We need a rotary indexing table for the small assembly machines that our customers build, about 400 a year. It's a mid-priced product: it has to feel solid, but nobody will pay for luxury. It carries tooling plates up to 1.2 m across through 12 stations. Moving 110 kg m² on by one station should take 1.1 s at most. At each station it must hold 500 N m with the power off and without play, and stop within 30 arc seconds, with 0.02 mm axial run-out. The turning face must bear 12 kN downward and 2,000 N m of tilt.

Customers also want a centre that stands still, for fixed tooling. It should take 15 kN downward and 700 N m of torque, go through the 150 mm bore of their tooling plates, and leave 50 mm clear for cables that run out at the back. Oil must stay away from cables and workpieces. The interfaces are fixed. Tooling seats 182 mm above the machine bed, on six M8 and two 8 mm dowels on a 265 mm circle. Fixed tooling uses twelve M6 on 110 mm and two 6 mm pins on 90 mm. The bed has four M12 on 270 x 330 mm and two 8 mm dowels 220 mm apart.

It runs from the three-phase brake motor that customers already stock: 640 W, 1,680 rpm at 60 Hz, frame 80 with B14 face and a 19 x 40 mm shaft. A contactor switches it on and off at every station, so the table must give the controller a 24 V "locked" signal. Motor and sensor must come off without draining any oil. Keep the whole thing, motor included, within 520 x 680 mm on the bed, 225 mm high and 130 kg, so that one small hoist can place it.

The designer's answer:

**What the numbers ask for**

Thirty degrees in about a second sets the moving load. With a modified sine law and 0.99 s, the peak acceleration is 5.53 × 0.524 / 0.99² = 2.95 rad/s², so 110 kg m² needs 325 N m. The locked case is harder at 500 N m. Accuracy is harder still: 30 arc seconds at a radius of 105 mm is 0.015 mm, so no clearance can remain between the drive and the plate at a station. My ratings keep a reserve over the brief: 128 kg m², 600 N m locked, 15 kN and 2,250 N m on the plate.

**Stepping: a cam, not a Geneva wheel**

A twelve-slot Geneva wheel moves during 150° of its driver. At 1.1 s that is 2.38 rad/s, and the plate's acceleration jumps at once to 2.38² × tan 15° = 1.5 rad/s². That is a blow of 167 N m at both ends of every step. Its locking disc also needs running clearance, which alone uses up the 0.015 mm.

A barrel cam avoids both. One turn moves the plate one station: 300° of spiral rib, then 60° where the rib runs straight. Two rollers straddle the straight part, so a torque on the plate pushes along the cam's axis and can't turn it. The lock needs neither power nor brake.

A globoidal cam, with rollers on the plate's rim, would lie outside the plate and reach 160 + 120 = 280 mm in front of the centre. Under the plate, the barrel cam reaches 94 + 60 = 154 mm and leaves the centre free.

**Rollers and rib**

Twelve rollers stand on a radius of 105 mm, 54.4 mm apart. Rollers of 32 mm leave a rib 22.4 mm thick. When locked, the lever is 105 × cos 15° = 101 mm, so 500 N m puts 4.9 kN on one roller. The stud is weakest at its 18 mm step, 9 mm from the middle of the needles: 4,930 × 9 / 573 = 77 N/mm². Over about 16 mm of contact, the pressure on the rib is 0.418 × √(4,930 / 16.2 × 206,000 / 16) = 830 N/mm².

That calls for hard surfaces. The rollers are 100Cr6, through hardened. The studs are 16MnCr5, case hardened and pressed into the plate. The cam is 31CrMoV9, which is nitrided because that distorts a milled rib little. Each bearing flank presses 0.005 mm into its roller, about 500 N by estimate, and this takes out the play.

**A plate held between needles**

A crossed roller ring could carry the plate, but it needs its own rings and clamps. Needle cages run directly on ground races. The main cage is only 3.5 mm high and carries on a 269 mm circle, almost under the tooling screws. A second thrust cage above holds the plate down against the fixed column, and a radial cage centres it. A spacer under the column is ground to the measured gap and squeezes the stack by 0.01 mm.

The plate is 42CrMo4, with its races induction hardened. The race below is a separate 100Cr6 ring, since cast iron won't serve as a needle track.

The column is 145 mm in diameter and bored 75 mm. Twelve M8 screws at about 25 kN each, which takes class 10.9, hold it by friction: 300 kN × 0.15 × 0.0475 m = 2.1 kN m. The cable way is about 58 mm beside the cam chamber's wall and narrowest between the rear window and the motor's cowl, at about 52 mm.

**From 1,680 rpm to one step a second**

The cam has to turn 300° in 1.1 s or less, so the ratio may be 37 at most. Belt 72:25 and spur pairs 53:19 and 58:14 give 33.3, so the cam runs at 50.5 rpm with 109 N m. The load needs less than 325 × 0.93 / 5.29 = 57 N m, even if the plate's peak speed and peak torque fell together.

A third gear pair would keep the motor close to the oil chamber. The toothed belt spans 225.6 mm, puts the motor behind the housing and comes off without opening any oil. The 14-tooth pinion is shifted by 0.3 module, because at that count an unshifted one would be undercut.

**One casting for frame, sump and cable way**

Foot, cam chamber, gear chamber, plate seats and a dry cable chamber share curved walls. As a weldment they would be many formed plates with long oil-tight seams. At 400 a year, sand casting in iron with two cores suits them. It asks for 1° of draft, rounded edges and machining stock. The gear cover and belt box are cast too.

The cam is turned, milled on five axes, nitrided, then ground in the dwell and lapped along the spirals. Gears are hobbed, case hardened and ground in the bore. Sheet covers are laser cut.

**Oil below, cables dry**

The sump holds 4.2 litres and stands 127 mm above the sole. Cam and gears dip in it, and it reaches 8.5 mm up the rollers' needles. The plate's bearings lie higher, so they get two small baths of their own, fed by nipples in the rear window. A face seal keeps the inner bath from draining into the sump, and an O-ring keeps it out of the cable bore.

**Bought parts**

These are the motor, a T5-700 belt 25 mm wide, needle cages, a drawn cup bearing, four 6204 bearings, seals, lock nut, keys, dowels, screws, washers, a circlip, oil fittings and a flush M12 switch. The main thrust cage is made to order.

**Order of assembly**

1. The cam, with its gear keyed on, slides in from the gear end: 120 mm through a 124 mm opening.
2. The bearing plate follows, with thrust cages, collar and nut. A shim ground to fit sets the angle of the stations: 0.01 mm is 20 arc seconds.
3. Gear shafts, gasket and cover close the chamber.
4. The plate, with its rollers, is lowered over the rib in the dwell. The upper bearings, spacer and column go on top.
5. Position cam and switch, belt box, motor and belt come next, then the oil.

**Check against the brief**

- Twelve stations: met. Tooling plates of 1.2 m: met, only the fixed column and the two tooling dowels rise above 182 mm.
- Step time: to be tested. The plate's own travel, 300° at 303°/s, takes 0.99 s at full motor speed. Counted from switching on in mid-dwell, 330° take 1.09 s and leave 0.01 s for running up, which misses. The buyer must say which time counts; the small pulley may need more teeth.
- Running up and stopping within the dwell: to be tested. There are 5.5 motor turns for both. How warm the motor gets with a start at every station has to be tested too.
- 110 kg m²: met for the drive's torque by the sum above, 57 of 109 N m; friction is still to be measured.
- 500 N m locked with the power off: met for strength at roller and rib: with a notch factor of 2.2 the stud sees 170 of about 400 N/mm², and the rib 830 of about 1,250. Freedom from play is to be tested.
- 30 arc seconds and 0.02 mm run-out: to be tested.
- 12 kN and 2,000 N m of tilt: to be tested. With an estimated preload of 6 kN, the light side of the main cage starts to unload at about 6 × 134.5 / 2 = 400 N m on an unloaded plate. Beyond that the plate is less stiff, and how far it tips at 2,000 N m must be worked out.
- Fixed centre: met, 145 mm through 150 mm. Cables have about 52 mm against 50 as drawn; a longer motor would narrow that, so the customers' own must be measured. 700 N m is held three times over. The 15 kN go down through the post into two webs, 14 mm thick, and the cam chamber's wall, at 15,000 / (2 × 14 × 126) = 4.3 N/mm² in the webs alone, little for cast iron; how far that shifts the preload of the plate's bearings is to be tested.
- Tooling, bed and motor interfaces: met, with holes and dowels on 265, 110, 90, 270 x 330 and 220 mm, the top at 182 mm and a 19 mm motor bore.
- Size and mass: met, 457 x 602 x 202 mm and 112 kg against 520 x 680 x 225 mm and 130 kg.
- "Locked" signal: to be tested when the switch is set.
- Motor and sensor off without draining: met; both sit outside the oil seals.
- Oil kept from cables and work: to be tested.
- Mid price: not costed; quotes must be in before release.

Some weak spots stay open. The lapped spirals depend on skill. The two upper baths need oil once a year, and again after the table has been tilted or shipped. The made-to-order cage has few sources. With the belt off, the motor's brake no longer holds the cam, so a plate that stands between stations must be secured first. A lock for the cam isn't in the model yet and must be added.

design.py (build123d, millimetres) builds the pieces and their assembly, and ends with product, the parts list, where each made piece names the folder of its shop programs. Its other words: bodies: what moves as one, the first standing still; joins: how the copies of a body hold; joints: a tree, each at 0 in the pose drawn; couples: gears, screws, belts and cables; followers: pushed along until they touch; cables: drawn only; order: each copy with the way it comes from, and how far; show: about six seconds of the product at work; stands: false if it is held, hung or bolted down; mounted: what a wall, door or bench holds; pushed: stays until it is moved on; carries: the load of its use; yearly: how many are made in a year; spec: the ratings, loads, sizes and flows of such a product; drives: what moves each axis; tools: tool points with their payload; fills: oil, gas, sand, potting or vacuum in a vessel, not drawn; tolerances: datums, sizes and fits that matter, by piece. Part 1 of 3:

FILE: design.py
"""Rotary indexing table with barrel cam: 320 mm plate, 12 stations, brake motor at the rear."""
import functools
import math

from build123d import *


# The origin lies on the floor under the plate's centre. Pieces on the upright axis keep the product's heights.
# Pieces that lie along x are built along their own z, which then counts as the product's x does.

# ---------------------------------------------------------------- motion
STATIONS = 12
STEP = 360 / STATIONS
DWELL = 60  # degrees of the cam in which the plate is locked
MOTOR_RPM, MOTOR_NM, MOTOR_PEAK_NM, EFFICIENCY = 1680, 3.64, 8, 0.9  # 640 W on 460 V, 60 Hz
CAM_MODULE, CAM_TEETH, PINION_TEETH, PINION_SHIFT = 2, 58, 14, 0.3
INPUT_MODULE, COUNTER_TEETH, INPUT_TEETH = 1.5, 53, 19
CAM_GEAR, PINION = (CAM_MODULE, CAM_TEETH, -PINION_SHIFT), (CAM_MODULE, PINION_TEETH, PINION_SHIFT)
COUNTER_GEAR, INPUT_PINION = (INPUT_MODULE, COUNTER_TEETH), (INPUT_MODULE, INPUT_TEETH)
PRESSURE_ANGLE, BACKLASH = 20, 0.08
BELT_PITCH, BELT_TEETH, LARGE_TEETH, SMALL_TEETH, BELT_CENTRES = 5, 140, 72, 25, 225.6  # belt T5-700
# An index takes 0.99 s. On 50 Hz, a small pulley of 30 teeth and a belt T5-710 give the same time.
BELT_CORD, BELT_BACK, BELT_TOOTH = 0.425, 1, (2.65, 1.2, 20)  # ISO 17396 T5; the tooth's width, height and flank angle
GROOVE_W, GROOVE_DEPTH = 3.32, 1.95  # ISO 17396 T5, form N
GROOVE_HOB, LARGE_GROOVES, SMALL_GROOVES = 1.5, (LARGE_TEETH, 20), (SMALL_TEETH, 25)  # module; teeth and the hob's flank angle
RATIO = CAM_TEETH / PINION_TEETH * COUNTER_TEETH / INPUT_TEETH * LARGE_TEETH / SMALL_TEETH
CAM_SPEED, CAM_NM = 6 * MOTOR_RPM / RATIO, MOTOR_NM * RATIO * EFFICIENCY  # degrees a second, N m

# ---------------------------------------------------------------- shaft axes (y, z)
CAM_Y, CAM_Z, DRIVE_Z = -94, 76, 82
COUNTER_Y = CAM_Y + CAM_MODULE * (CAM_TEETH + PINION_TEETH) / 2
INPUT_CENTRES = INPUT_MODULE * (COUNTER_TEETH + INPUT_TEETH) / 2
INPUT_RISE = math.degrees(math.asin((DRIVE_Z - CAM_Z) / INPUT_CENTRES))
INPUT_Y = COUNTER_Y + INPUT_CENTRES * math.cos(math.radians(INPUT_RISE))
CAM_AXIS, COUNTER_AXIS = (CAM_Y, CAM_Z), (COUNTER_Y, CAM_Z)
INPUT_AXIS, MOTOR_AXIS = (INPUT_Y, DRIVE_Z), (INPUT_Y + BELT_CENTRES, DRIVE_Z)

# ---------------------------------------------------------------- fits, on the diameter
TIGHT, PRESS, SEAT, SLIP, PLAY, LOOSE = 0.06, 0.03, 0.01, 0.03, 0.04, 0.2
END_PLAY, PRELOAD = 0.4, 0.01  # along the axis: of rollers and gear shafts, and of the plate's thrust needles
PITCH = {4: 0.7, 5: 0.8, 6: 1, 8: 1.25}
CLEARANCE = {5: 5.5, 6: 6.6, 8: 9}
COUNTERBORE = {5: 10, 8: 14}
G18, G14, G38, M12X1 = (9.73, 0.907), (13.16, 1.337), (16.66, 1.337), (12, 1)  # pipe threads 1/8 to 3/8 and the switch's thread: diameter, pitch
DOWEL_D, DOWEL_GRIP, DOWEL_L, SHORT_DOWEL_L = 8, 0.02, 24, 18
DOWEL_SEAT_D = DOWEL_D - DOWEL_GRIP
DOWEL_SLOT = (1, DOWEL_D + SEAT)  # for the second dowel of a pair: length of its flanks, width

# ---------------------------------------------------------------- corners of turned pieces
BREAK, INSIDE_R, SEAT_CHAMFER, LEAD_IN = 0.3, 0.5, 0.8, (0.5, 1.5)  # broken edge, inside radius, mouth of a bore, lead-in across and along a seat
UNDERCUT, UNDERCUT_SIZES = "undercut", (2.5, 0.3, 0.6, 15)  # DIN 509 E0.6x0.3: width, depth, radius, run-out angle
CENTRE_A25, CENTRE_A4, CENTRE_D6 = (2.5, 5.3, 4.6), (4, 8.5, 7.4), (5, 8, 3)  # DIN 332: drill, mouth, depth

# ---------------------------------------------------------------- housing (cast sizes at the sole)
DRAFT, EDGE_R, BLEND_R, GEAR_STOCK, BOSS_STOCK = 1, 3, 4, 7, 7.5
CAST_BREAK = 0.5  # chamfer where a cut face meets the cast skin
LEAN = math.tan(math.radians(DRAFT))
DECK_Z, COLLAR_Z, DRUM_R, COLLAR_BEVEL = 163, 169, 167.5, (162.5, 30)  # the bevel starts at that radius and falls at that angle
FRONT_Y, REAR_Y, CAM_WALL_X, GEAR_FACE_X = -179.5, 114.5, -118.5, 202.5
LEFT_X, LEFT_Y, LEFT_Z, BREATHER_BLOCK_Z, SKEW_END = -166, (-78, 73), 162, 157, (-115, 118)
BOSS_X, BOSS_Y, BOSS_Z = -167, (-142, -46), 126
DUCT_X, DUCT_Y, WINDOW_X, WINDOW_Z, WINDOW_R, WINDOW_WALL = 101.5, 169, 91, 150, 20, 14
FOOT_X, FOOT_Y, FOOT_Z, FOOT_CORNER = (-160, 157), (-215, 160), 15, 19
FOOT_HOLE_D, FOOT_SPOT_D, FOOT_SPOT_Z, FOOT_DOWEL_LEAD = 14, 24, 14.5, 1.5
FOOT_ROWS = (-195, 135)
FOOT_HOLES = [(x, y) for x in (-135, 135) for y in FOOT_ROWS]
FOOT_DOWELS = [(x, FOOT_ROWS[0]) for x in (-110, 110)]
RELIEF_Y, RELIEF_Z = (-105, 55), 2  # the sole stands clear between its two feet
BREATHER_AT, BREATHER_X, BREATHER_SPOT_D = (-57, 138), -161.5, 20
BREATHER_TAP_DEPTH, BREATHER_WAY = 10, (8.8, 53)
SWITCH_X, SWITCH_SEAT_Y, SWITCH_SPOT_D, SWITCH_GAP = -157, -139, 26, 1
FILLER_AT = (152, -146, DECK_Z)  # in the deck, over the gear chamber
FILLER_TAP_DEPTH, FILLER_WAY = 14, (15, 26)

# ---------------------------------------------------------------- inside of the housing
FLOOR_Z, ROOF_Z, PINION_ROOF_Z, ROOF_SLOPE, WALL, CORE_R, PAD_R = 10, 151, 130, 14, 8, 5, 2.5
OIL_X, OIL_Y, PARTITION_Y, BULKHEAD_X = (-109, 182), (-168, 103), -29, (130, 142)
CHANNEL_R, CHANNEL_Z, CEILING_Z, POST_R = 127, 110, 100, 72
HAUNCH = 45  # the roof falls so far toward the front wall, and props the seat of the thrust race
WEB_X, WEB_T, WEB_Y = 48, 14, 105  # two webs carry the post down to the sole
OUTLET_Y = 24  # cables may also leave through the sole
OPENING_Y, OPENING_Z, OPENING_R = (-159, 96), (19, 145), 10
OIL_WAY_Y, OIL_WAY_Z, CAM_WAY_D, PINION_WAY_D, CUP_SHOULDER_D = (70, 96), (16, 110), 124, 40, 58
DRAIN_AT = (170, 114, 16)  # in the rear wall, level with the floor
LEVEL_AT = (DRAIN_AT[0], 112, 133)  # above it; oil goes in until it stands at this port's lower edge
NIPPLE_SEATS, NIPPLE_SPOT_D, NIPPLE_TAP_DEPTH = [(-66, 143, 137), (-WEB_X, WEB_Y - 3, 88)], 16, 6  # in the window, beside the motor
FEED_RISERS, FEED_RISER_D, FEED_WAY_D = [(NIPPLE_SEATS[0][0], 132), (-WEB_X, 34)], (3, 5), 5  # up to the outer and the inner bath of the plate's bearings
ROOF_BOSS = (13, 124)  # for the first nipple: radius, underside
VENT_AT, VENT_D, VENT_Z = (147.5, 0), 4, 138  # from under the rim seal down into the gear chamber

# ---------------------------------------------------------------- plate, column and their bearings
PLATE_D, PLATE_TOP, RIM_Z, RIM_CHAMFER = 320, 182, 170.5, 2.5
TOOL_CIRCLE, TOOL_HOLES, TOOL_DEPTH, TOOL_DOWEL_ANGLE = 265, 6, 12, -30
TOOL_TAP_LEAD, TOOL_DOWEL_LEAD = 1, 0.7
HUB_D, HUB_Z, HUB_GAP = 246, 139, 0.5
RIM_SEAL, COLUMN_SEAL = (290, 310, 10), (160, 180, 10)  # bore, outside, width
RIM_LEAD, COLUMN_SEAL_LEAD, SEAL_SHOULDER = (2.3, 4), (1.5, 2.6), 4  # both tracks enter their seals from the back, by cones of 30 degrees
RADIAL_CAGE = (120, 127, 24)
MAIN_CAGE, TOP_CAGE = (254, 284, 3.5, 9.8, 269), (120, 155, 4, 11.8, 139)  # bore, outside; the needles' diameter, length and circle
RACE_SEAT_D, RACE_PLAY, RACE_Z, TOP_RACE_Z, TOP_RACE_D = 282, 0.1, (148.5, 152), 163, 164
RACE_BORE, RACE_ROOT_R, MAIN_RACE_Z = MAIN_CAGE[0] + 2 * INSIDE_R, 1.2, RACE_Z[1] + MAIN_CAGE[2]
WEIR_BORE, WEIR_Z = 248, 154.5  # a lip of the housing guides the main cage and keeps its needles in oil
FACE_SEAL = (136, 3.6, 2.25)  # its groove in the post: outside diameter, width, depth under the hub
OVERFLOW_D, OVERFLOW_CIRCLE = 4, 172  # through the plate, from under the column seal to the sump
CAGE_SEAT_D, CAGE_SEAT_Z, COLUMN_SHOULDER_Z, PRELOAD_SPACER_D = 288, 151.5, 169.5, 157
SPACER_Z, SPACER_CHAMFER = (TOP_RACE_Z + TOP_CAGE[2], COLUMN_SHOULDER_Z + PRELOAD), 0.8  # either way up, the chamfer clears the column's fillet
COLUMN_D, COLUMN_TOP, COLUMN_BORE, COLUMN_FLANGE_Z = 145, 202, 75, 181.5
COLUMN_HOLES, COLUMN_SCREW_CIRCLE, COLUMN_SCREW_Z = 12, 95, 193.8
COLUMN_TAP_CIRCLE, COLUMN_PIN_CIRCLE, COLUMN_LEAD, ZERO_MARK_ANGLE = 110, 90, 0.5, 290
COLUMN_TAP_DEPTH, COLUMN_PIN, ZERO_MARK = 15, (6, 12), (9, 1.8, 0.75)  # pin hole: diameter, depth; mark: length, half width, root radius
SPIGOT_D, SPIGOT_PLAY, POST_Z, POST_TAP_DEPTH, POST_CHAMFER = 110, 0.02, 152, 15, 1.5
POST_SHOULDER_Z, COLUMN_DOWEL, COLUMN_DOWEL_AT = HUB_Z - HUB_GAP, (6, 16), (COLUMN_SCREW_CIRCLE / 2, 0)
O_RING, O_RING_Z, O_RING_GROOVE = (106, 2), 146, (106.8, 2.7)  # groove: root diameter, width

# ---------------------------------------------------------------- followers
FOLLOWER_R, STUD_HEAD_D, STUD_CHAMFER = 105, 24, 0.3
STUD_TOP = PLATE_TOP - 0.3  # the heads lie under the ground face, so that the tooling seats on that alone
STUD_D, STUD_Z = 21, (136, 166)  # the shank, from the step that guides the needles to the head
STUD_PRESS = 0.05  # of the shank in its H7 seat, which alone holds the stud
END_RING_D, END_RING_Z, END_SCREW, STUD_TAP_DEPTH = 27, 118.5, (6, 12), 10
OIL_HOLE_D, OIL_HOLE_CIRCLE = 2, 20  # in the end ring, under the needles
ROLLER_D, ROLLER_Z, ROLLER_CAGE = 32, (END_RING_Z, HUB_Z - END_PLAY), (18, 22, 17)

# ---------------------------------------------------------------- cam and its bearings
CAM_D, CAM_ROOT_D, CAM_X, CAM_BODY_X = 120, 75, (-148, 192), (-104, 109)
CAM_FLANGE_D, CAM_FLANGE_R, CAM_FLANGE_EDGE = 100, 10, 1  # behind the gear, with its blend and chamfer
RIB_END = 460  # the rib winds so many degrees each way from its middle
RIB_PRELOAD = 0.005  # in the dwell and all through the index, each bearing flank presses so far into its roller, with about 500 N
RIB_BEARS, RIB_RELIEF = (-130, 280), (50, 0.1)  # a flank bears between these angles; beyond them it falls back, over so many degrees and so far
RIB_LEAD, RIB_ROOT_R, RIB_CHAMFER = (50, 0.4), 2.3, 0.5  # over its last degrees each flank falls back so much more, to take the roller in
CAM_SEAL, CAM_SEAL_X, SENSOR_ROOM_D, BORE_LEAD = (50, 68, 8), -146, 70, (0.7, 1.2)
CIRCLIP_T, CIRCLIP_GROOVE = 2.5, (73, 2.65)  # DIN 472 for a bore of 70: groove diameter and width
CUP, CUP_X, CUP_WALL = (55, 63, 20), -133, 1
CUP_SEAT_D, CUP_PRESS = 62.98, 0.05  # the thin shell of HK 5520 takes its size and its hold from a seat of 63 N6
SENSOR_BORES = [(SENSOR_ROOM_D, BOSS_X, CAM_SEAL_X), (CAM_SEAL[1], CAM_SEAL_X, CAM_SEAL_X + CAM_SEAL[2]), (CUP_SEAT_D, CAM_SEAL_X + CAM_SEAL[2], CUP_X + CUP[2])]
CAM_GEAR_X, CAM_GEAR_BORE, CAM_KEY, CAM_KEY_X = (115, 140), 50, (8, 7, 20), 128  # DIN 6885 has no key 14x9 as short as this hub
CAM_CAGE, CAM_CAGE_X = (40, 48, 20), 144
THRUST_CAGE, THRUST_WASHER_T = (60, 85, 3, 7.8, 72.5), 1
CAM_SLEEVE_SEAT_D, CAM_SLEEVE_BORE = THRUST_CAGE[0] - TIGHT, CAM_CAGE[1] + 0.05  # the bore closes to the size of its needles when it is pressed in
CARRIER_X, CARRIER_Y, CARRIER_Z, CARRIER_R = (145, 163), (-155, 64), (21, 131), 9
CARRIER_SCREWS = [(-146, 30), (-146, 122), (-40, 122), (-40, 30), (55, 122), (55, 30)]
CARRIER_DOWELS, CARRIER_DOWEL_DEPTH, CARRIER_TAP_DEPTH = [(-20, 30), (35, 122)], 10, 18
COLLAR_X, COLLAR_HUB_D, NUT, NUT_PITCH = (167, 180), 45, (35, 52, 9), 1.5
THRUST_CAGE_X = (CAM_GEAR_X[1], COLLAR_X[0] - THRUST_CAGE[2])
SHIM_X = (THRUST_CAGE_X[0] + THRUST_CAGE[2], CARRIER_X[0])
THREAD_RELIEF = (32.7, 5.2)  # DIN 76 A: diameter, width
LOBE_R, LOBE_BASE_R, LOBE_ROOT_R, LOBE_ANGLE, LOBE_W = 25, 17, 3.5, 44, 17
LOBE_SCREWS, LOBE_SCREW_SINK, LOBE_TAP_DEPTH = [(0, -9), (0, 9)], 9, 10
LOBE_DOWEL, LOBE_DOWEL_AT, LOBE_DOWEL_WAY = (4, 12), (12, 0), 4.2  # pressed into the position cam, it lets that go on one way only

# ---------------------------------------------------------------- gear shafts
BALL_BEARING, BEARING_X, BEARING_SHOULDER_D = (20, 47, 14), (149, 203), 41  # 6204
BEARING_RINGS, BEARING_RELIEF = (28.6, 29.2), 2  # where the inner ring ends and the rest begins; room behind it in the cover
SHAFT_D, SHOULDER_D, SPACER_D, SUPPORT_WASHER = BALL_BEARING[0], 24, 27, (20.1, 28, 2)
PINION_X, COUNTER_GEAR_X, INPUT_PINION_X = (114, 142), (183, 201), (180, 202)
COUNTER_END_X, COUNTER_GEAR_BORE = BEARING_X[1] + BALL_BEARING[2], SHAFT_D + SEAT - PRESS
COUNTER_KEY, INPUT_KEY, MOTOR_KEY = (6, 6, 16), (5, 5, 22), (6, 6, 32)  # DIN 6885: width, height, length
KEYWAY, KEYWAY_R = {5: (3, 2.3, 0.4), 6: (3.5, 2.8, 0.4), 8: (4, 3.3, 0.4)}, 0.5  # depth in shaft and hub, the key's chamfer; roots in hardened steel
INPUT_SEAL, INPUT_WAY_D, PULLEY_SEAT_D, END_TAP_DEPTH = (20, 35, 7), 24, 16, 14

# ---------------------------------------------------------------- covers and belt drive
COVER_X, PIVOT_D, PIVOT_END_X, PIVOT_CHAMFER = (203, 225), 70, 233, 1
COVER_SCREWS = [(y, z) for y in (-167, -15, 102) for z in (11, 153)]
COVER_DOWELS, COVER_DOWEL_DEPTH = [(-169, 138), (104, 28)], 12
COVER_SCREW_X, COVER_TAP_DEPTH = 216.5, 13
COVER_SEAT_X, RECESS_DEPTH, RECESS_DRAFT = COUNTER_END_X + END_PLAY, 10, 10
RECESS_Y, RECESS_Z, RECESS_R = (-155, -56), (23, 141), 12
BOX_X, BOX_WALL = (225, 273), 6
BOX_FLOOR_X, BOX_RAMP = (234, 238), (110, 127)  # the floor rises toward the motor
BOX_SCREWS, BOX_SCREW_X, BOX_TAP_DEPTH = [(u, v) for u in (-55, 55) for v in (-55, 55)], 232, 13
BOX_SCREW, MOTOR_SCREW = (8, 18, 5), (6, 16, 4)  # DIN 6912, whose low heads clear the belt: diameter, length, height of the head
BOX_HALF, BOX_CORNER, BOX_NECK, ARM_HALF, ARM_END, ARM_CORNER = 80, 22, (78, 104), 67, 291, 12
BOX_BACK = [(80, 225), (81, 226), (104, 229), (124, 229), (127, 232), (145, 232), (148, 227)]  # steps in its back: along the arm, x
SPARE_CIRCLE = 105  # three M4 holes round the motor's seat, which this motor leaves free
LID_SCREWS = [(u, s * v) for u, v in ((-72, 49), (123, 59), (283, 49)) for s in (1, -1)]
LID_T, LID_INSET = 2, 0.5
SENSOR_COVER, SENSOR_COVER_R, SENSOR_COVER_T, SENSOR_COVER_CIRCLE, SENSOR_TAP_DEPTH = (89, 92), 4, 1.5, 80, 10
RATING_PLATE, RATING_PLATE_R, RATING_PLATE_T, RATING_PLATE_AT = (74, 42), 2, 0.6, (-136, 83)
PULLEY_X, BELT_X, DISC_T, FLANGE_D, FLANGE_T, PULLEY_HUB_D = (240, 267.5), (241, 266), 4, 54, 2.5, 30
SPOKES, SPOKE_HOLE_D, SPOKE_CIRCLE = 6, 30, 70  # holes lighten the large pulley
FLANGE_LEAD, PULLEY_CHAMFER, DISC_SINK_D = (3, 0.6), 0.5, 2.24 * 6  # the lead guides the belt on to the small pulley
LID_TAP_DEPTH, LID_BOSS_R, BOX_SINK_D, MOTOR_SINK_W = 12, (7.2, 6), 16, 13

# ---------------------------------------------------------------- motor, IEC 80 B14
MOTOR_FACE_X, MOTOR_SLIDE, MOTOR_TAP_DEPTH, SHAFT_TAP_DEPTH = 227, 4, 12, 16
MOTOR_FLANGE_D, MOTOR_SPIGOT_D, MOTOR_CIRCLE, MOTOR_SHAFT_D, MOTOR_SHAFT_L = 120, 80, 100, 19, 40
SPIGOT_SLOT, PULLEY_SLOT_W = (MOTOR_SPIGOT_D + LOOSE, 3.5), FLANGE_D + 10  # in the belt box: width, depth
MOTOR_SCREW_X, MOTOR_WASHER, SHAFT_END_X = 232.5, (6.4, 12, 1.6), MOTOR_FACE_X + MOTOR_SHAFT_L
MOTOR_FLANGE_T, MOTOR_SPIGOT_H, MOTOR_SPIGOT_BORE, SHIELD_X = 10, 3, 68, (199, 214)
ROTOR_D, ROTOR_X, AIR_GAP, MOTOR_JOURNAL_D = 70, (81, 169), 0.3, 25
STATOR_R, FIN_R, FIN_X, FIN_T, FIN_PITCH, FINS = 65, 76, (60, 190), 2.5, 10, (7, 11)  # upright and level fins
LUG_R, LUG_X, LUG_W = 70, (180, 209), 14
FOOT_PAD, FOOT_PAD_W, FOOT_PAD_HOLES_X = 42, 12, (76, 166)
COWL_R, COWL_X, COWL_T, COWL_CORNER, GRILLE_R, GRILLE = 78, (-46, 66), 1.5, 16, 54, (7.5, 10)  # the grille's mesh and pitch
COWL_SCREW_X, GRILLE_SINK, GRILLE_BARS = 52, 3, 10
TERMINAL_X, TERMINAL_OUT, TERMINAL_W, TERMINAL_R = (54, 205), (76, 127), 112, 9
TERMINAL_LID, TERMINAL_NECK_X, TERMINAL_NECK_W = (9, 2), (90, 188), 76  # lid: height, overhang
ENTRY_X, ENTRY_OUT, ENTRY_D, ENTRY_PAD = (135, 167), 105, 20, (30, 66)  # M20x1.5
COUNTER_KEY_X, INPUT_KEY_X, MOTOR_KEY_X = sum(COUNTER_GEAR_X) / 2, sum(PULLEY_X) / 2, MOTOR_FACE_X + MOTOR_SHAFT_L / 2

# ---------------------------------------------------------------- switch and fittings: (diameter, up to z) for each step
SWITCH_BODY, SWITCH_NECK, SWITCH_PLUG = (12, 29), (10.8, 36), (12, 45)
PLUG_CUP, PLUG_PINS, SWITCH_NUT = (8.2, 9), (5, 1, 7), (17, 4)  # IEC 61076-2-101: bore, depth; circle, diameter, length; nut: across flats, height
BREATHER_THREAD_L, BREATHER_BORE, BREATHER_COLLAR, BREATHER_STEM = 8, 4, (17, 1.5), (9, 12.5)
BREATHER_HEXAGONS, BREATHER_RIM, BREATHER_CAP = [(13, 1.5, 7.5), (11, 8.5, 12.5)], (10.5, 15), (8.5, 18)  # hexagons: across flats, from, to
PLUG_L, PLUG_SOCKET_DEPTH, FILLER_PLUG_KEY, DRAIN_PLUG_KEY = 10, 5, 8, 7  # DIN 906 R3/8 and R1/4
NIPPLE_THREAD_L, NIPPLE_HEXAGON, NIPPLE_NECK, NIPPLE_HEAD = 5, (7, 0, 3), (4.8, 6), (6.5, 10)  # DIN 71412 A M6


# ================================================================ patterns
def polar(r, angle):
    return r * math.cos(math.radians(angle)), r * math.sin(math.radians(angle))


def circle_of(d, count, start=0):
    return [polar(d / 2, start + 360 * k / count) for k in range(count)]


STUDS = circle_of(2 * FOLLOWER_R, STATIONS, 270 - STEP / 2)  # the first two straddle the cam's rib
TOOL_TAPS, TOOL_DOWELS = circle_of(TOOL_CIRCLE, TOOL_HOLES), circle_of(TOOL_CIRCLE, 2, TOOL_DOWEL_ANGLE)
COLUMN_SCREWS = circle_of(COLUMN_SCREW_CIRCLE, COLUMN_HOLES, 180 / COLUMN_HOLES)
COLUMN_TAPS, COLUMN_PINS = circle_of(COLUMN_TAP_CIRCLE, COLUMN_HOLES), circle_of(COLUMN_PIN_CIRCLE, 2, 90)
SENSOR_SCREWS = circle_of(SENSOR_COVER_CIRCLE, 3, 90)
MOTOR_SCREWS, SPARE_HOLES = circle_of(MOTOR_CIRCLE, 4, 45), circle_of(SPARE_CIRCLE, 3, 90)
SPOKE_HOLES, OIL_HOLES, OVERFLOWS = circle_of(SPOKE_CIRCLE, SPOKES), circle_of(OIL_HOLE_CIRCLE, 3), circle_of(OVERFLOW_CIRCLE, 2)


# ================================================================ shared features
def along_x(axis=(0, 0), x=0, turn=0):
    """Lays a piece's z along the product's x, its x along y and its y upward."""
    return Location(Plane.YZ) * Location((*axis, x), (0, 0, turn))


FLIP, REARWARD = Rot(0, 180, 0), Rot(-90, 0, 0)


def half_section(*points):
    """A closed outline of (radius, z) or (radius, z, fillet), to be revolved about z."""
    with BuildSketch(Plane.XZ) as sketch:
        Polygon(*[point[:2] for point in points], align=None)
        for r, z, radius in [point for point in points if len(point) == 3]:
            fillet(sketch.vertices().sort_by_distance((r, z))[0], radius)
    return sketch.sketch


def turned(*corners):
    """The outline of a turned piece from its square corners, anticlockwise: (radius, z, how the corner is finished).
    A size chamfers an outside corner and rounds an inside one, a pair of sizes is a lead-in, and UNDERCUT relieves a ground seat."""
    points = []
    for before, (r, z, how), after in zip(corners[-1:] + corners[:-1], corners, corners[1:] + corners[:1]):
        back, on = (Vector(other[0] - r, other[1] - z).normalized() for other in (before, after))
        across, along = round(back.X + on.X), round(back.Y + on.Y)
        if how == UNDERCUT:
            width, depth, radius, angle = UNDERCUT_SIZES
            floor = r - across * depth
            new = [(r, z + along * width), (floor, z + along * (width - depth / math.tan(math.radians(angle)))), (floor, z, radius)]
        elif not how:
            new = [(r, z)]
        elif back.cross(on).Z > 0:
            new = [(r, z, how)]
        else:
            wide, long = how if isinstance(how, tuple) else (how, how)
            new = [(r, z + along * long), (r + across * wide, z)]
        points += [point for point in (new if abs(back.Y) > abs(back.X) else new[::-1]) if not points or math.dist(point[:2], points[-1][:2]) > 1e-6]
    return points


def turned_ring(bore, outside, start, end, inner=BREAK, outer=BREAK):
    return turned((bore / 2, start, inner), (outside / 2, start, outer), (outside / 2, end, outer), (bore / 2, end, inner))


def turned_shaft(start, *steps):
    """The outline of a stepped shaft. A step is (diameter, finish of its first corner, up to z, finish of its last corner)."""
    corners, z = [(0, start, 0)], start
    for d, first, end, last in steps:
        corners += [(d / 2, z, first), (d / 2, end, last)]
        z = end
    return turned(*corners, (0, z, 0))


def shaft_section(start, *steps, lead=1):
    """The half section of a stepped pin: (diameter, up to z) for each step, with a chamfer at both ends."""
    return half_section(*turned_shaft(start, *[(d, lead * (k == 0), end, lead * (k == len(steps) - 1)) for k, (d, end) in enumerate(steps)]))


def panel(u, v, radius=0):
    """A rectangle between two pairs of coordinates."""
    with BuildSketch() as sketch:
        Polygon((u[0], v[0]), (u[1], v[0]), (u[1], v[1]), (u[0], v[1]), align=None)
        if radius:
            fillet(sketch.vertices(), radius)
    return sketch.sketch


def brick(x, y, z, radius=0):
    with BuildPart() as part:
        with Locations((x[0], y[0], z[0])):
            Box(x[1] - x[0], y[1] - y[0], z[1] - z[0], align=Align.MIN)
        if radius:
            fillet(part.edges(), radius)
    return part.part


def ring(bore, outside, start, end, edge=0):
    with BuildPart() as part:
        with BuildSketch(Plane.XY.offset(start)):
            Circle(outside / 2)
            if bore:
                Circle(bore / 2, mode=Mode.SUBTRACT)
        extrude(amount=end - start)
        if edge:
            chamfer(part.edges().filter_by(GeomType.CIRCLE), edge)
    return part.part


def drilled(d, depth, lead=0):
    """The room of a blind hole that goes down from z = 0 and ends in the drill's point."""
    mouth = [(d / 2, -lead), (d / 2 + lead, 0)] if lead else [(d / 2, 0)]
    with BuildPart() as hole:
        revolve(half_section((0, 0), (0, -depth - 0.3 * d), (d / 2, -depth), *mouth), Axis.Z)
    return hole.part


def bored(d, depth, lead=SEAT_CHAMFER, root=0):
    """The room of a seat that goes down from z = 0, with a chamfer or a lead-in at its mouth, and a radius at its root."""
    wide, long = lead if isinstance(lead, tuple) else (lead, lead)
    with BuildPart() as seat:
        revolve(half_section((0, 0), (0, -depth), (d / 2, -depth, root) if root else (d / 2, -depth), (d / 2, -long), (d / 2 + wide, 0)), Axis.Z)
    return seat.part


def tapped(d, depth, lead=0):
    """The room of a blind tapped hole, drilled three pitches deeper than its thread."""
    with BuildPart() as hole:
        add(drilled(round(d - PITCH[d], 1), depth + 3 * PITCH[d]))
        add(ring(0, d, -depth, 0))
        if lead:
            Cone(d / 2, d / 2 + lead, lead, align=(Align.CENTER, Align.CENTER, Align.MAX))
    return hole.part


def dowel_hole(d, length, fit):
    """The room for half of a dowel, so much wider than it."""
    return drilled(d + fit, length / 2 + 1, BREAK)


def dowel_slot(first, second):
    """The slot for the second dowel of a pair. It points at the first, and so takes up the scatter of their distance."""
    with BuildSketch() as slot:
        with Locations(second):
            SlotCenterToCenter(*DOWEL_SLOT, rotation=math.degrees(math.atan2(first[1] - second[1], first[0] - second[0])))
    return slot.sketch


def outlines(part, axis, at):
    """The outlines of the faces that stand square to an axis at that place."""
    return ShapeList(face.outer_wire() for face in part.faces().filter_by(axis).filter_by_position(axis, at - 0.1, at + 0.1))


def centre_hole(d, mouth, depth):
    """The room of a centre hole of 60 degrees that goes down from z = 0."""
    with BuildPart() as hole:
        add(drilled(d, depth))
        Cone(d / 2, mouth / 2, (mouth - d) / 2 / math.tan(math.radians(30)), align=(Align.CENTER, Align.CENTER, Align.MAX))
    return hole.part


def ends(start, end):
    """The two ends of a shaft, each with its z pointing out."""
    return Pos(0, 0, start) * FLIP, Pos(0, 0, end)


def key_seat(key, d, middle, root=0):
    """The room of a milled key seat on the +x side of a shaft."""
    width, height, length = key
    with BuildPart() as seat:
        with BuildSketch(Plane.YZ.offset(d / 2 - KEYWAY[width][0])):
            with Locations((0, middle)):
                SlotOverall(length, width, rotation=90)
        extrude(amount=height)
        if root:
            fillet(seat.edges().group_by(Axis.X)[0], root)
    return seat.part


def keyway_reach(key, d):
    return d / 2 + KEYWAY[key[0]][1]


def keyway(key, d, start, end, root=0):
    """The room of a broached keyway on the +x side of a bore."""
    with BuildPart() as way:
        with BuildSketch(Plane.XY.offset(start)):
            add(panel((0, keyway_reach(key, d)), (-key[0] / 2, key[0] / 2), root))
        extrude(amount=end - start)
    return way.part


def tip_diameter(module, teeth, shift=0):
    return module * (teeth + 2 + 2 * shift)


def tooth_gaps(start, end, module, teeth, shift=0, angle=PRESSURE_ANGLE, backlash=BACKLASH):
    """The rooms that a hob cuts between involute teeth, one of which stands on +x."""
    pressure, pitch_r = math.radians(angle), module * teeth / 2
    base_r, root_r, outer_r = pitch_r * math.cos(pressure), pitch_r + module * (shift - 1.25), pitch_r + module * (shift + 1.1)
    thickness = module * (math.pi / 2 + 2 * shift * math.tan(pressure)) - backlash

    def half_gap(r):
        roll = math.acos(min(base_r / r, 1))
        return 180 / teeth - math.degrees(thickness / 2 / pitch_r + math.tan(pressure) - pressure - math.tan(roll) + roll)

    start_r = max(base_r, root_r)
    radii = [start_r + (outer_r - start_r) * (k / 5) ** 1.5 for k in range(6)]
    with BuildPart() as gap:
        with BuildSketch(Plane.XY.offset(start)):
            with BuildLine():
                for side in (-1, 1):
                    Spline([polar(r, side * half_gap(r)) for r in radii])
                    if root_r < base_r:
                        Line(polar(root_r, side * half_gap(root_r)), polar(base_r, side * half_gap(root_r)))
                for r in (root_r, outer_r):
                    CenterArc((0, 0), r, -half_gap(r), 2 * half_gap(r))
            make_face()
        extrude(amount=end - start)
    return [Rot(0, 0, 360 * (k + 0.5) / teeth) * gap.part for k in range(teeth)]


def meshed(teeth, turn, mate_teeth, toward):
    """The turn at which a gear fits the teeth of another, from which it lies in the direction toward."""
    return (toward + 180 + (180 + (toward - turn) * teeth) / mate_teeth) % (360 / mate_teeth)


# ================================================================ housing
def cast_block(height, *corners):
    """A block that rises from the sole with draft and rounded edges."""
    with BuildPart() as block:
        with BuildSketch():
            Polygon(*corners, align=None)
        extrude(amount=height)
        draft(block.faces().filter_by(Plane.XY, reverse=True), Plane.XY, DRAFT)
        fillet(block.edges().filter_by(lambda edge: edge.center().Z > 1), EDGE_R)
    return block.part


@functools.cache
def housing_outside():
    """The outer form as cast, with stock on the gear face and on the sensor boss."""
    (x0, x1), (y0, y1), c = FOOT_X, FOOT_Y, FOOT_CORNER
    gear_x, boss_x, inner_x = GEAR_FACE_X + GEAR_STOCK, BOSS_X - BOSS_STOCK, -DUCT_X
    with BuildPart() as drum:
        Cone(DRUM_R, DRUM_R - COLLAR_Z * LEAN, COLLAR_Z, rotation=(0, 0, 180), align=(Align.CENTER, Align.CENTER, Align.MIN))
    blocks = [
        drum.part,
        cast_block(DECK_Z, (CAM_WALL_X, FRONT_Y), (gear_x, FRONT_Y), (gear_x, REAR_Y), (0, REAR_Y), (CAM_WALL_X, 0)),
        cast_block(DECK_Z, (-DUCT_X, 0), (DUCT_X, 0), (DUCT_X, DUCT_Y), (-DUCT_X, DUCT_Y)),
        cast_block(LEFT_Z, (LEFT_X, 0), (inner_x, 0), SKEW_END, (LEFT_X, LEFT_Y[1])),
        cast_block(BREATHER_BLOCK_Z, (LEFT_X, LEFT_Y[0]), (inner_x, LEFT_Y[0]), (inner_x, 0), (LEFT_X, 0)),
        cast_block(FOOT_Z, (x0, y0 + c), (x0 + c, y0), (x1 - c, y0), (x1, y0 + c), (x1, y1 - c), (x1 - c, y1), (x0 + c, y1), (x0, y1 - c)),
        cast_block(BOSS_Z, (boss_x, BOSS_Y[0]), (inner_x, BOSS_Y[0]), (inner_x, BOSS_Y[1]), (boss_x, BOSS_Y[1])),
    ]
    with BuildPart() as body:
        add(blocks)
        fillet(new_edges(*blocks, combined=body.part).filter_by(lambda edge: edge.center().Z > 1), BLEND_R)
        with BuildSketch(Plane.XZ):  # the end wall runs flat across the drum
            Polygon((boss_x, 0), (LEFT_X, 0), (LEFT_X + COLLAR_Z * LEAN, COLLAR_Z), (boss_x, COLLAR_Z), align=None)
        extrude(amount=BOSS_Y[1] + 2 * BLEND_R, both=True, mode=Mode.SUBTRACT)
    return body.part


def gear_opening():
    return panel(OPENING_Y, OPENING_Z, OPENING_R)


def carrier_outline():
    return panel(CARRIER_Y, CARRIER_Z, CARRIER_R)


def oil_room(stock=0):  # the core of the oil chamber
    (left, right), (front, rear), (near, far), weir = OIL_X, OIL_Y, BULKHEAD_X, WEIR_BORE / 2 - stock
    with BuildPart() as room:
        with BuildSketch(Plane.YZ.offset(left)) as cam_chamber:  # its roof arches over the cam
            Polygon((front, FLOOR_Z), (PARTITION_Y, FLOOR_Z), (PARTITION_Y, HUB_Z), (front + HAUNCH, HUB_Z), (front, HUB_Z - HAUNCH), align=None)
            fillet(cam_chamber.vertices().group_by(Axis.Y)[-1], PARTITION_Y - CAM_Y)
        extrude(amount=near - left)
        with BuildSketch(Plane.XZ.offset(-rear)):  # gear chamber; its roof slopes under the plate's seats
            Polygon((far, FLOOR_Z), (right, FLOOR_Z), (right, ROOF_Z), (far + ROOF_SLOPE, ROOF_Z), (far, ROOF_Z - ROOF_SLOPE), align=None)
        extrude(amount=rear - front)
        fillet(room.edges(), CORE_R)
        with BuildSketch(Plane.YZ.offset(far)):  # pad for the bearing plate
            add(carrier_outline())
        extrude(amount=CARRIER_X[0] + stock - far, mode=Mode.SUBTRACT)
        fillet([edge for face in room.faces() for foot in face.inner_wires() for edge in foot.edges()], PAD_R)
        add(brick((WINDOW_X + WALL, near), (CAM_Y, rear), (FLOOR_Z, PINION_ROOF_Z), CORE_R))  # pinion chamber
        # the rollers' channel round the post, which narrows to the weir
        revolve(half_section((POST_R, CHANNEL_Z, CORE_R), (CHANNEL_R, CHANNEL_Z, CORE_R), (CHANNEL_R, HUB_Z + 1),
                             (weir, HUB_Z + 1 + CHANNEL_R - weir), (weir, COLLAR_Z), (POST_R, COLLAR_Z)), Axis.Z)
        with BuildSketch(Plane.YZ.offset(near)):  # oil way through the bulkhead
            add(panel(OIL_WAY_Y, OIL_WAY_Z, OPENING_R))
        extrude(amount=far - near)
    return room.part


def cable_shaft():  # up through the post, past the wall round the cam
    with BuildPart() as shaft:
        add(ring(0, COLUMN_BORE, FLOOR_Z, DECK_Z))
        with Locations(along_x(CAM_AXIS, turn=180)):
            add(ring(0, 2 * (PARTITION_Y + WALL - CAM_Y) + 1, -POST_R, POST_R), mode=Mode.SUBTRACT)
        fillet(shaft.edges(Select.NEW), EDGE_R)
        split(bisect_by=Plane.XY.offset(CAM_Z))
    return shaft.part


def roof_boss(r, z):  # hangs from the window's roof
    with BuildPart() as boss:
        revolve(half_section((0, z), (r, z, CORE_R), (r, DECK_Z), (0, DECK_Z)), Axis.Z)
    return boss.part


def window_corners():  # the rear wall rounds the window's upper corners
    with BuildPart() as corners:
        with BuildSketch(Plane.XZ.offset(-DUCT_Y)):
            add(panel((-DUCT_X, DUCT_X), (CEILING_Z, DECK_Z)))
            add(panel((-WINDOW_X, WINDOW_X), (FLOOR_Z, WINDOW_Z), WINDOW_R), mode=Mode.SUBTRACT)
        extrude(amount=WINDOW_WALL)
    return corners.part


@functools.cache
def cable_room():
    """The core of the dry chamber that leads from the column's bore to the rear window."""
    left_x, front_y, mouth_y, drum_r, seal_r = LEFT_X + 10, PARTITION_Y + WALL, DUCT_Y + 20, CHANNEL_R + WALL, RIM_SEAL[1] / 2
    with BuildPart() as room:
        with BuildSketch(Plane.XY.offset(FLOOR_Z)) as plan:
            Polygon((left_x, front_y), (WINDOW_X, front_y), (WINDOW_X, mouth_y), (-WINDOW_X, mouth_y),
                    (-WINDOW_X, SKEW_END[1] + WALL), (left_x, LEFT_Y[1] - CORE_R), align=None)
            with GridLocations(2 * WEB_X, 0, 2, 1):
                SlotOverall(2 * WEB_Y, WEB_T, rotation=90, mode=Mode.SUBTRACT)
            fillet(plan.vertices().filter_by(lambda corner: corner.Y < 0 or abs(corner.X) > POST_R), 2 * EDGE_R)
        extrude(amount=DECK_Z - FLOOR_Z)
        revolve(half_section((0, CEILING_Z), (drum_r, CEILING_Z, CORE_R + WALL), (drum_r, WINDOW_Z + drum_r - seal_r, 2 * CORE_R),
                             (seal_r, WINDOW_Z, 2 * CORE_R), (PLATE_D, WINDOW_Z), (PLATE_D, COLLAR_Z), (0, COLLAR_Z)), Axis.Z, mode=Mode.SUBTRACT)
        fillet(room.edges(Select.NEW) + room.faces().sort_by(Axis.Z)[0].edges(), EDGE_R)
        with Locations(FEED_RISERS[0]):
            add(roof_boss(*ROOF_BOSS), mode=Mode.SUBTRACT)
        fillet(room.edges(Select.NEW), PAD_R)
        add(window_corners(), mode=Mode.SUBTRACT)
        add(cable_shaft())
        with Locations((0, OUTLET_Y)):
            add(ring(0, COLUMN_BORE, -FLOOR_Z, 2 * FLOOR_Z))
    return room.part


def plate_seats():
    """The room that is turned out of the housing's top: mouth of the cable bore, the column's spigot with its O-ring groove,
    the face seal's groove, the weir, the trough for thrust race and cage, the rim seal's seat, bevel."""
    spigot, race, relief, seal = (SPIGOT_D - SPIGOT_PLAY) / 2, RACE_SEAT_D / 2, RIM_SEAL[1] / 2 - SEAL_SHOULDER, RIM_SEAL[1] / 2
    seal_z, root, half = COLLAR_Z - RIM_SEAL[2], O_RING_GROOVE[0] / 2, O_RING_GROOVE[1] / 2
    (run, fall), bore, mouth_z = polar(EDGE_R, COLLAR_BEVEL[1]), COLUMN_BORE / 2, POST_Z - 2 * POST_CHAMFER
    groove, groove_z, weir = (FACE_SEAL[0] / 2 - FACE_SEAL[1], FACE_SEAL[0] / 2), HUB_Z - FACE_SEAL[2], (WEIR_BORE / 2, MAIN_CAGE[0] / 2)
    return [(0, mouth_z), (bore - POST_CHAMFER, mouth_z), (bore + POST_CHAMFER, POST_Z), (spigot - LEAD_IN[0], POST_Z), (spigot, POST_Z - LEAD_IN[1]),
            (spigot, O_RING_Z + half), (root, O_RING_Z + half), (root, O_RING_Z - half), (spigot, O_RING_Z - half), (spigot, POST_SHOULDER_Z),
            (groove[0], POST_SHOULDER_Z), (groove[0], groove_z), (groove[1], groove_z), (groove[1], POST_SHOULDER_Z), (weir[0], POST_SHOULDER_Z),
            (weir[0], WEIR_Z - SEAT_CHAMFER), (weir[0] + SEAT_CHAMFER, WEIR_Z), (weir[1] - BREAK, WEIR_Z), (weir[1], WEIR_Z - BREAK),
            (weir[1], RACE_Z[0], INSIDE_R), (race, RACE_Z[0], RACE_ROOT_R), (race, CAGE_SEAT_Z), (CAGE_SEAT_D / 2, CAGE_SEAT_Z, INSIDE_R),
            (CAGE_SEAT_D / 2, seal_z - 3), (relief, seal_z - 3), (relief, seal_z), (seal, seal_z), (seal, COLLAR_Z - LEAD_IN[1]), (seal + LEAD_IN[0], COLLAR_Z),
            (COLLAR_BEVEL[0], COLLAR_Z), (COLLAR_BEVEL[0] + run, COLLAR_Z - fall), (COLLAR_BEVEL[0] + run, PLATE_TOP), (0, PLATE_TOP)]

def make_housing():
    with BuildPart() as housing:
        add(housing_outside())
        split(bisect_by=Plane.YZ.offset(GEAR_FACE_X), keep=Keep.BOTTOM)
        split(bisect_by=Plane.YZ.offset(BOSS_X), keep=Keep.TOP)
        add(oil_room(), mode=Mode.SUBTRACT)
        add(cable_room(), mode=Mode.SUBTRACT)
        window_wall = housing.faces().filter_by(GeomType.PLANE).filter_by(lambda face: face.normal_at().Y > 0.9).sort_by(Axis.Y)[-1]
        fillet(window_wall.inner_wires()[0].edges(), PAD_R)
        revolve(half_section(*plate_seats()), Axis.Z, mode=Mode.SUBTRACT)
        with Locations([(*at, POST_Z) for at in COLUMN_SCREWS]):
            add(tapped(8, POST_TAP_DEPTH), mode=Mode.SUBTRACT)
        with Locations((*COLUMN_DOWEL_AT, POST_Z)):
            add(dowel_hole(*COLUMN_DOWEL, -SEAT), mode=Mode.SUBTRACT)
        for (x, y, z), riser, riser_d in zip(NIPPLE_SEATS, FEED_RISERS, FEED_RISER_D):  # oil ways to the plate's bearings
            with Locations(Pos(x, y, z) * REARWARD):
                add([ring(0, NIPPLE_SPOT_D, 0, WALL), tapped(6, NIPPLE_TAP_DEPTH), drilled(FEED_WAY_D, y - riser[1] + EDGE_R)], mode=Mode.SUBTRACT)
            with Locations((*riser, DECK_Z)):
                add(drilled(riser_d, DECK_Z - z - 0.5), mode=Mode.SUBTRACT)
        with Locations(VENT_AT):
            add(ring(0, VENT_D, VENT_Z, DECK_Z), mode=Mode.SUBTRACT)
        # gear end: opening, ways for cam and pinion, holes for bearing plate and cover
        with BuildSketch(Plane.YZ.offset(GEAR_FACE_X)):
            add(gear_opening())
        extrude(amount=OIL_X[1] - CORE_R - GEAR_FACE_X, mode=Mode.SUBTRACT)
        for axis, d in ((CAM_AXIS, CAM_WAY_D), (COUNTER_AXIS, PINION_WAY_D)):
            with Locations(along_x(axis)):
                add(ring(0, d, CAM_GEAR_X[0], GEAR_FACE_X), mode=Mode.SUBTRACT)
        with Locations([along_x(at, CARRIER_X[0]) for at in CARRIER_SCREWS]):
            add(tapped(8, CARRIER_TAP_DEPTH), mode=Mode.SUBTRACT)
        with Locations([along_x(at, CARRIER_X[0]) for at in CARRIER_DOWELS]):
            add(drilled(DOWEL_SEAT_D, CARRIER_DOWEL_DEPTH + 1), mode=Mode.SUBTRACT)
        with Locations([along_x(at, GEAR_FACE_X) for at in COVER_SCREWS]):
            add(tapped(8, COVER_TAP_DEPTH), mode=Mode.SUBTRACT)
        with Locations([along_x(at, GEAR_FACE_X) for at in COVER_DOWELS]):
            add(drilled(DOWEL_SEAT_D, COVER_DOWEL_DEPTH + 1), mode=Mode.SUBTRACT)
        # sensor end: the bore steps down from the position cam's room to the seal and to the drawn cup HK 5520
        with Locations(along_x(CAM_AXIS)):
            add(ring(0, CUP_SHOULDER_D, BOSS_X, OIL_X[0]), mode=Mode.SUBTRACT)
            add(ring(0, CIRCLIP_GROOVE[0], CAM_SEAL_X - CIRCLIP_GROOVE[1], CAM_SEAL_X), mode=Mode.SUBTRACT)
        with Locations(along_x(CAM_AXIS, BOSS_X) * FLIP):
            with Locations(SENSOR_SCREWS):
                add(tapped(6, SENSOR_TAP_DEPTH), mode=Mode.SUBTRACT)
        for d, start, end in SENSOR_BORES:
            with Locations(along_x(CAM_AXIS, start) * FLIP):
                add(bored(d, end - start, BORE_LEAD), mode=Mode.SUBTRACT)
        with Locations(Location((SWITCH_X, SWITCH_SEAT_Y, CAM_Z), (90, 0, 0))):  # M12x1 with a spot face
            add(ring(0, M12X1[0], SWITCH_SEAT_Y - CAM_Y, 0), mode=Mode.SUBTRACT)
            add(ring(0, SWITCH_SPOT_D, 0, WALL), mode=Mode.SUBTRACT)
        with Locations(along_x(BREATHER_AT, BREATHER_X) * FLIP):  # G1/8 port, drilled on into the rollers' channel
            add(ring(0, BREATHER_SPOT_D, 0, WALL), mode=Mode.SUBTRACT)
            add(ring(0, G18[0], -BREATHER_TAP_DEPTH, 0), mode=Mode.SUBTRACT)
            add(drilled(*BREATHER_WAY), mode=Mode.SUBTRACT)
        with Locations(FILLER_AT):  # Rp3/8 port
            add([bored(G38[0], FILLER_TAP_DEPTH, CAST_BREAK), ring(0, FILLER_WAY[0], -FILLER_WAY[1], 0)], mode=Mode.SUBTRACT)
        with Locations([Pos(at) * REARWARD for at in (DRAIN_AT, LEVEL_AT)]):  # Rp1/4 ports
            add(ring(0, G14[0], OIL_Y[1] - CORE_R - DRAIN_AT[1], 1), mode=Mode.SUBTRACT)
        # feet
        add(brick((BOSS_X, GEAR_FACE_X), RELIEF_Y, (0, RELIEF_Z)), mode=Mode.SUBTRACT)
        with Locations([(*at, FOOT_SPOT_Z) for at in FOOT_HOLES]):
            add(ring(0, FOOT_SPOT_D, 0, WALL), mode=Mode.SUBTRACT)
            add(bored(FOOT_HOLE_D, FOOT_Z), mode=Mode.SUBTRACT)
        with Locations([(*at, FOOT_Z) for at in FOOT_DOWELS]):
            add(bored(DOWEL_D, FOOT_Z, FOOT_DOWEL_LEAD), mode=Mode.SUBTRACT)
        # broken edges round the gear face, the sensor boss, the feet and the cables' outlet
        cut_faces = outlines(housing, Axis.X, GEAR_FACE_X) + outlines(housing, Axis.X, BOSS_X) + outlines(housing, Axis.Z, 0)
        end_wall = outlines(housing, Axis.Z, RELIEF_Z).edges().filter_by_position(Axis.X, LEFT_X, FOOT_X[0])
        chamfer(cut_faces.edges() + end_wall, CAST_BREAK)
        with Locations(Pos(0, OUTLET_Y) * FLIP):
            add(bored(COLUMN_BORE - 2 * CAST_BREAK, FLOOR_Z, RELIEF_Z + 2 * CAST_BREAK), mode=Mode.SUBTRACT)
    return housing.part


def cover_outline():
    """The outline of the housing's gear face."""
    low, high = RELIEF_Z, DECK_Z
    with BuildSketch() as sketch:
        Polygon((FRONT_Y + low * LEAN, low), (REAR_Y - low * LEAN, low), (REAR_Y - high * LEAN, high), (FRONT_Y + high * LEAN, high), align=None)
        fillet(sketch.vertices(), EDGE_R)
    return sketch.sketch


def make_cover_gasket():
    with BuildPart() as gasket:
        with BuildSketch(Plane.XY.offset(GEAR_FACE_X)):
            add(cover_outline())
            add(gear_opening(), mode=Mode.SUBTRACT)
            with Locations(COVER_SCREWS + COVER_DOWELS):
                Circle(CLEARANCE[8] / 2, mode=Mode.SUBTRACT)
        extrude(amount=COVER_X[0] - GEAR_FACE_X)
    return gasket.part


def cover_recess():  # cast into the cover before the cam's nut
    return panel(RECESS_Y, RECESS_Z, RECESS_R)


def make_gear_cover():
    inner, outer = COVER_X
    with BuildPart() as cover:
        with BuildSketch(Plane.XY.offset(inner)):
            add(cover_outline())
        extrude(amount=outer - inner)
        chamfer(cover.faces().filter_by(Axis.Z).edges(), BREAK)
        with Locations(INPUT_AXIS):  # pilots the belt box, which may also be bolted on pointing down
            add(ring(0, PIVOT_D - SLIP, inner, PIVOT_END_X, edge=PIVOT_CHAMFER))
        with BuildSketch(Plane.XY.offset(inner)):
            add(cover_recess())
        extrude(amount=RECESS_DEPTH, taper=RECESS_DRAFT, mode=Mode.SUBTRACT)
        fillet(cover.edges().filter_by_position(Axis.Z, inner + RECESS_DEPTH - 0.1, inner + RECESS_DEPTH + 0.1), EDGE_R)
        with Locations([Pos(*axis, inner) * FLIP for axis in (COUNTER_AXIS, INPUT_AXIS)]):  # housing seats 6204
            add(bored(BALL_BEARING[1], COVER_SEAT_X - inner), mode=Mode.SUBTRACT)
            add(ring(0, BEARING_SHOULDER_D, inner - COVER_SEAT_X - BEARING_RELIEF, 0), mode=Mode.SUBTRACT)
        with Locations((*INPUT_AXIS, PIVOT_END_X)):  # seat of the shaft seal
            add(bored(INPUT_SEAL[1], PIVOT_END_X - outer), mode=Mode.SUBTRACT)
            Hole(INPUT_WAY_D / 2)
        with Locations((*INPUT_AXIS, outer)):
            with Locations(BOX_SCREWS):
                add(tapped(8, BOX_TAP_DEPTH), mode=Mode.SUBTRACT)
        with Locations([(*at, outer) for at in COVER_SCREWS]):
            Hole(CLEARANCE[8] / 2)
            add(bored(COUNTERBORE[8], outer - COVER_SCREW_X, BREAK), mode=Mode.SUBTRACT)
        with Locations((*COVER_DOWELS[0], outer)):
            add(bored(DOWEL_D, outer - inner, BREAK), mode=Mode.SUBTRACT)
        with BuildSketch(Plane.XY.offset(inner)):  # under the belt box
            add(dowel_slot(*COVER_DOWELS))
        extrude(amount=outer - inner, mode=Mode.SUBTRACT)
    return cover.part


def make_sensor_cover():
    with BuildPart() as cover:
        with BuildSketch():
            RectangleRounded(*SENSOR_COVER, SENSOR_COVER_R)
            with Locations(SENSOR_SCREWS):
                Circle(CLEARANCE[6] / 2, mode=Mode.SUBTRACT)
        extrude(amount=SENSOR_COVER_T)
    return cover.part


def make_rating_plate():
    with BuildPart() as plate:
        with BuildSketch():
            RectangleRounded(*RATING_PLATE, RATING_PLATE_R)
        extrude(amount=RATING_PLATE_T)
    return plate.part


# ================================================================ plate, followers and column
def plate_outline():
    rim, seal, hub, bore, pocket = PLATE_D / 2, RIM_SEAL[0] / 2, HUB_D / 2, RADIAL_CAGE[1] / 2, COLUMN_SEAL[1] / 2
    seal_z, room = COLUMN_FLANGE_Z - COLUMN_SEAL[2], TOP_RACE_D / 2
    return turned((bore, HUB_Z, 0.5), (hub, HUB_Z, 1), (hub, MAIN_RACE_Z, INSIDE_R), (seal, MAIN_RACE_Z, RIM_LEAD), (seal, RIM_Z, 1), (rim, RIM_Z, 0.5),
                  (rim, PLATE_TOP, RIM_CHAMFER), (pocket, PLATE_TOP, (0.5, 1)), (pocket, seal_z, INSIDE_R), (room, seal_z, BREAK),
                  (room, TOP_RACE_Z, 1), (bore, TOP_RACE_Z, BREAK))


def make_plate():  # its three races, the rim seal's track and the face over rollers and face seal are hardened and ground; its top stays soft
    with BuildPart() as plate:
        revolve(half_section(*plate_outline()), Axis.Z)
        with Locations((0, 0, PLATE_TOP)):
            with Locations(STUDS):
                add(bored(STUD_HEAD_D + LOOSE, PLATE_TOP - STUD_Z[1], STUD_CHAMFER, INSIDE_R), mode=Mode.SUBTRACT)
                Hole(STUD_D / 2)
            with Locations(TOOL_TAPS):
                add(tapped(8, TOOL_DEPTH, TOOL_TAP_LEAD), mode=Mode.SUBTRACT)
            with Locations(TOOL_DOWELS):
                add(drilled(DOWEL_SEAT_D, TOOL_DEPTH + 1, TOOL_DOWEL_LEAD), mode=Mode.SUBTRACT)
            with Locations(OVERFLOWS):
                Hole(OVERFLOW_D / 2)
    return plate.part


def stud_outline():
    return turned_shaft(END_RING_Z, (ROLLER_CAGE[0], BREAK, STUD_Z[0], INSIDE_R), (STUD_D + STUD_PRESS, LEAD_IN, STUD_Z[1], UNDERCUT), (STUD_HEAD_D, 0.5, STUD_TOP, 0.6))


def make_follower_stud():
    with BuildPart() as stud:
        revolve(half_section(*stud_outline()), Axis.Z)
        roller_end, top = ends(END_RING_Z, STUD_TOP)
        with Locations(top):
            add(centre_hole(*CENTRE_A25), mode=Mode.SUBTRACT)
        with Locations(roller_end):
            add([tapped(END_SCREW[0], STUD_TAP_DEPTH), centre_hole(*CENTRE_D6)], mode=Mode.SUBTRACT)
    return stud.part


def roller_outline():  # ground as a set of twelve to the measured rib, which bears over the middle of the needles
    return turned_ring(ROLLER_CAGE[1], ROLLER_D, *ROLLER_Z, outer=0.8)


def make_roller():
    with BuildPart() as roller:
        revolve(half_section(*roller_outline()), Axis.Z)
    return roller.part


def make_end_ring():  # screwed under the stud, it carries the roller and lets the oil in to its needles
    with BuildPart() as end_ring:
        revolve(half_section(*disc_outline(END_RING_D)), Axis.Z)
        with Locations(OIL_HOLES):
            Hole(OIL_HOLE_D / 2)
    return end_ring.part
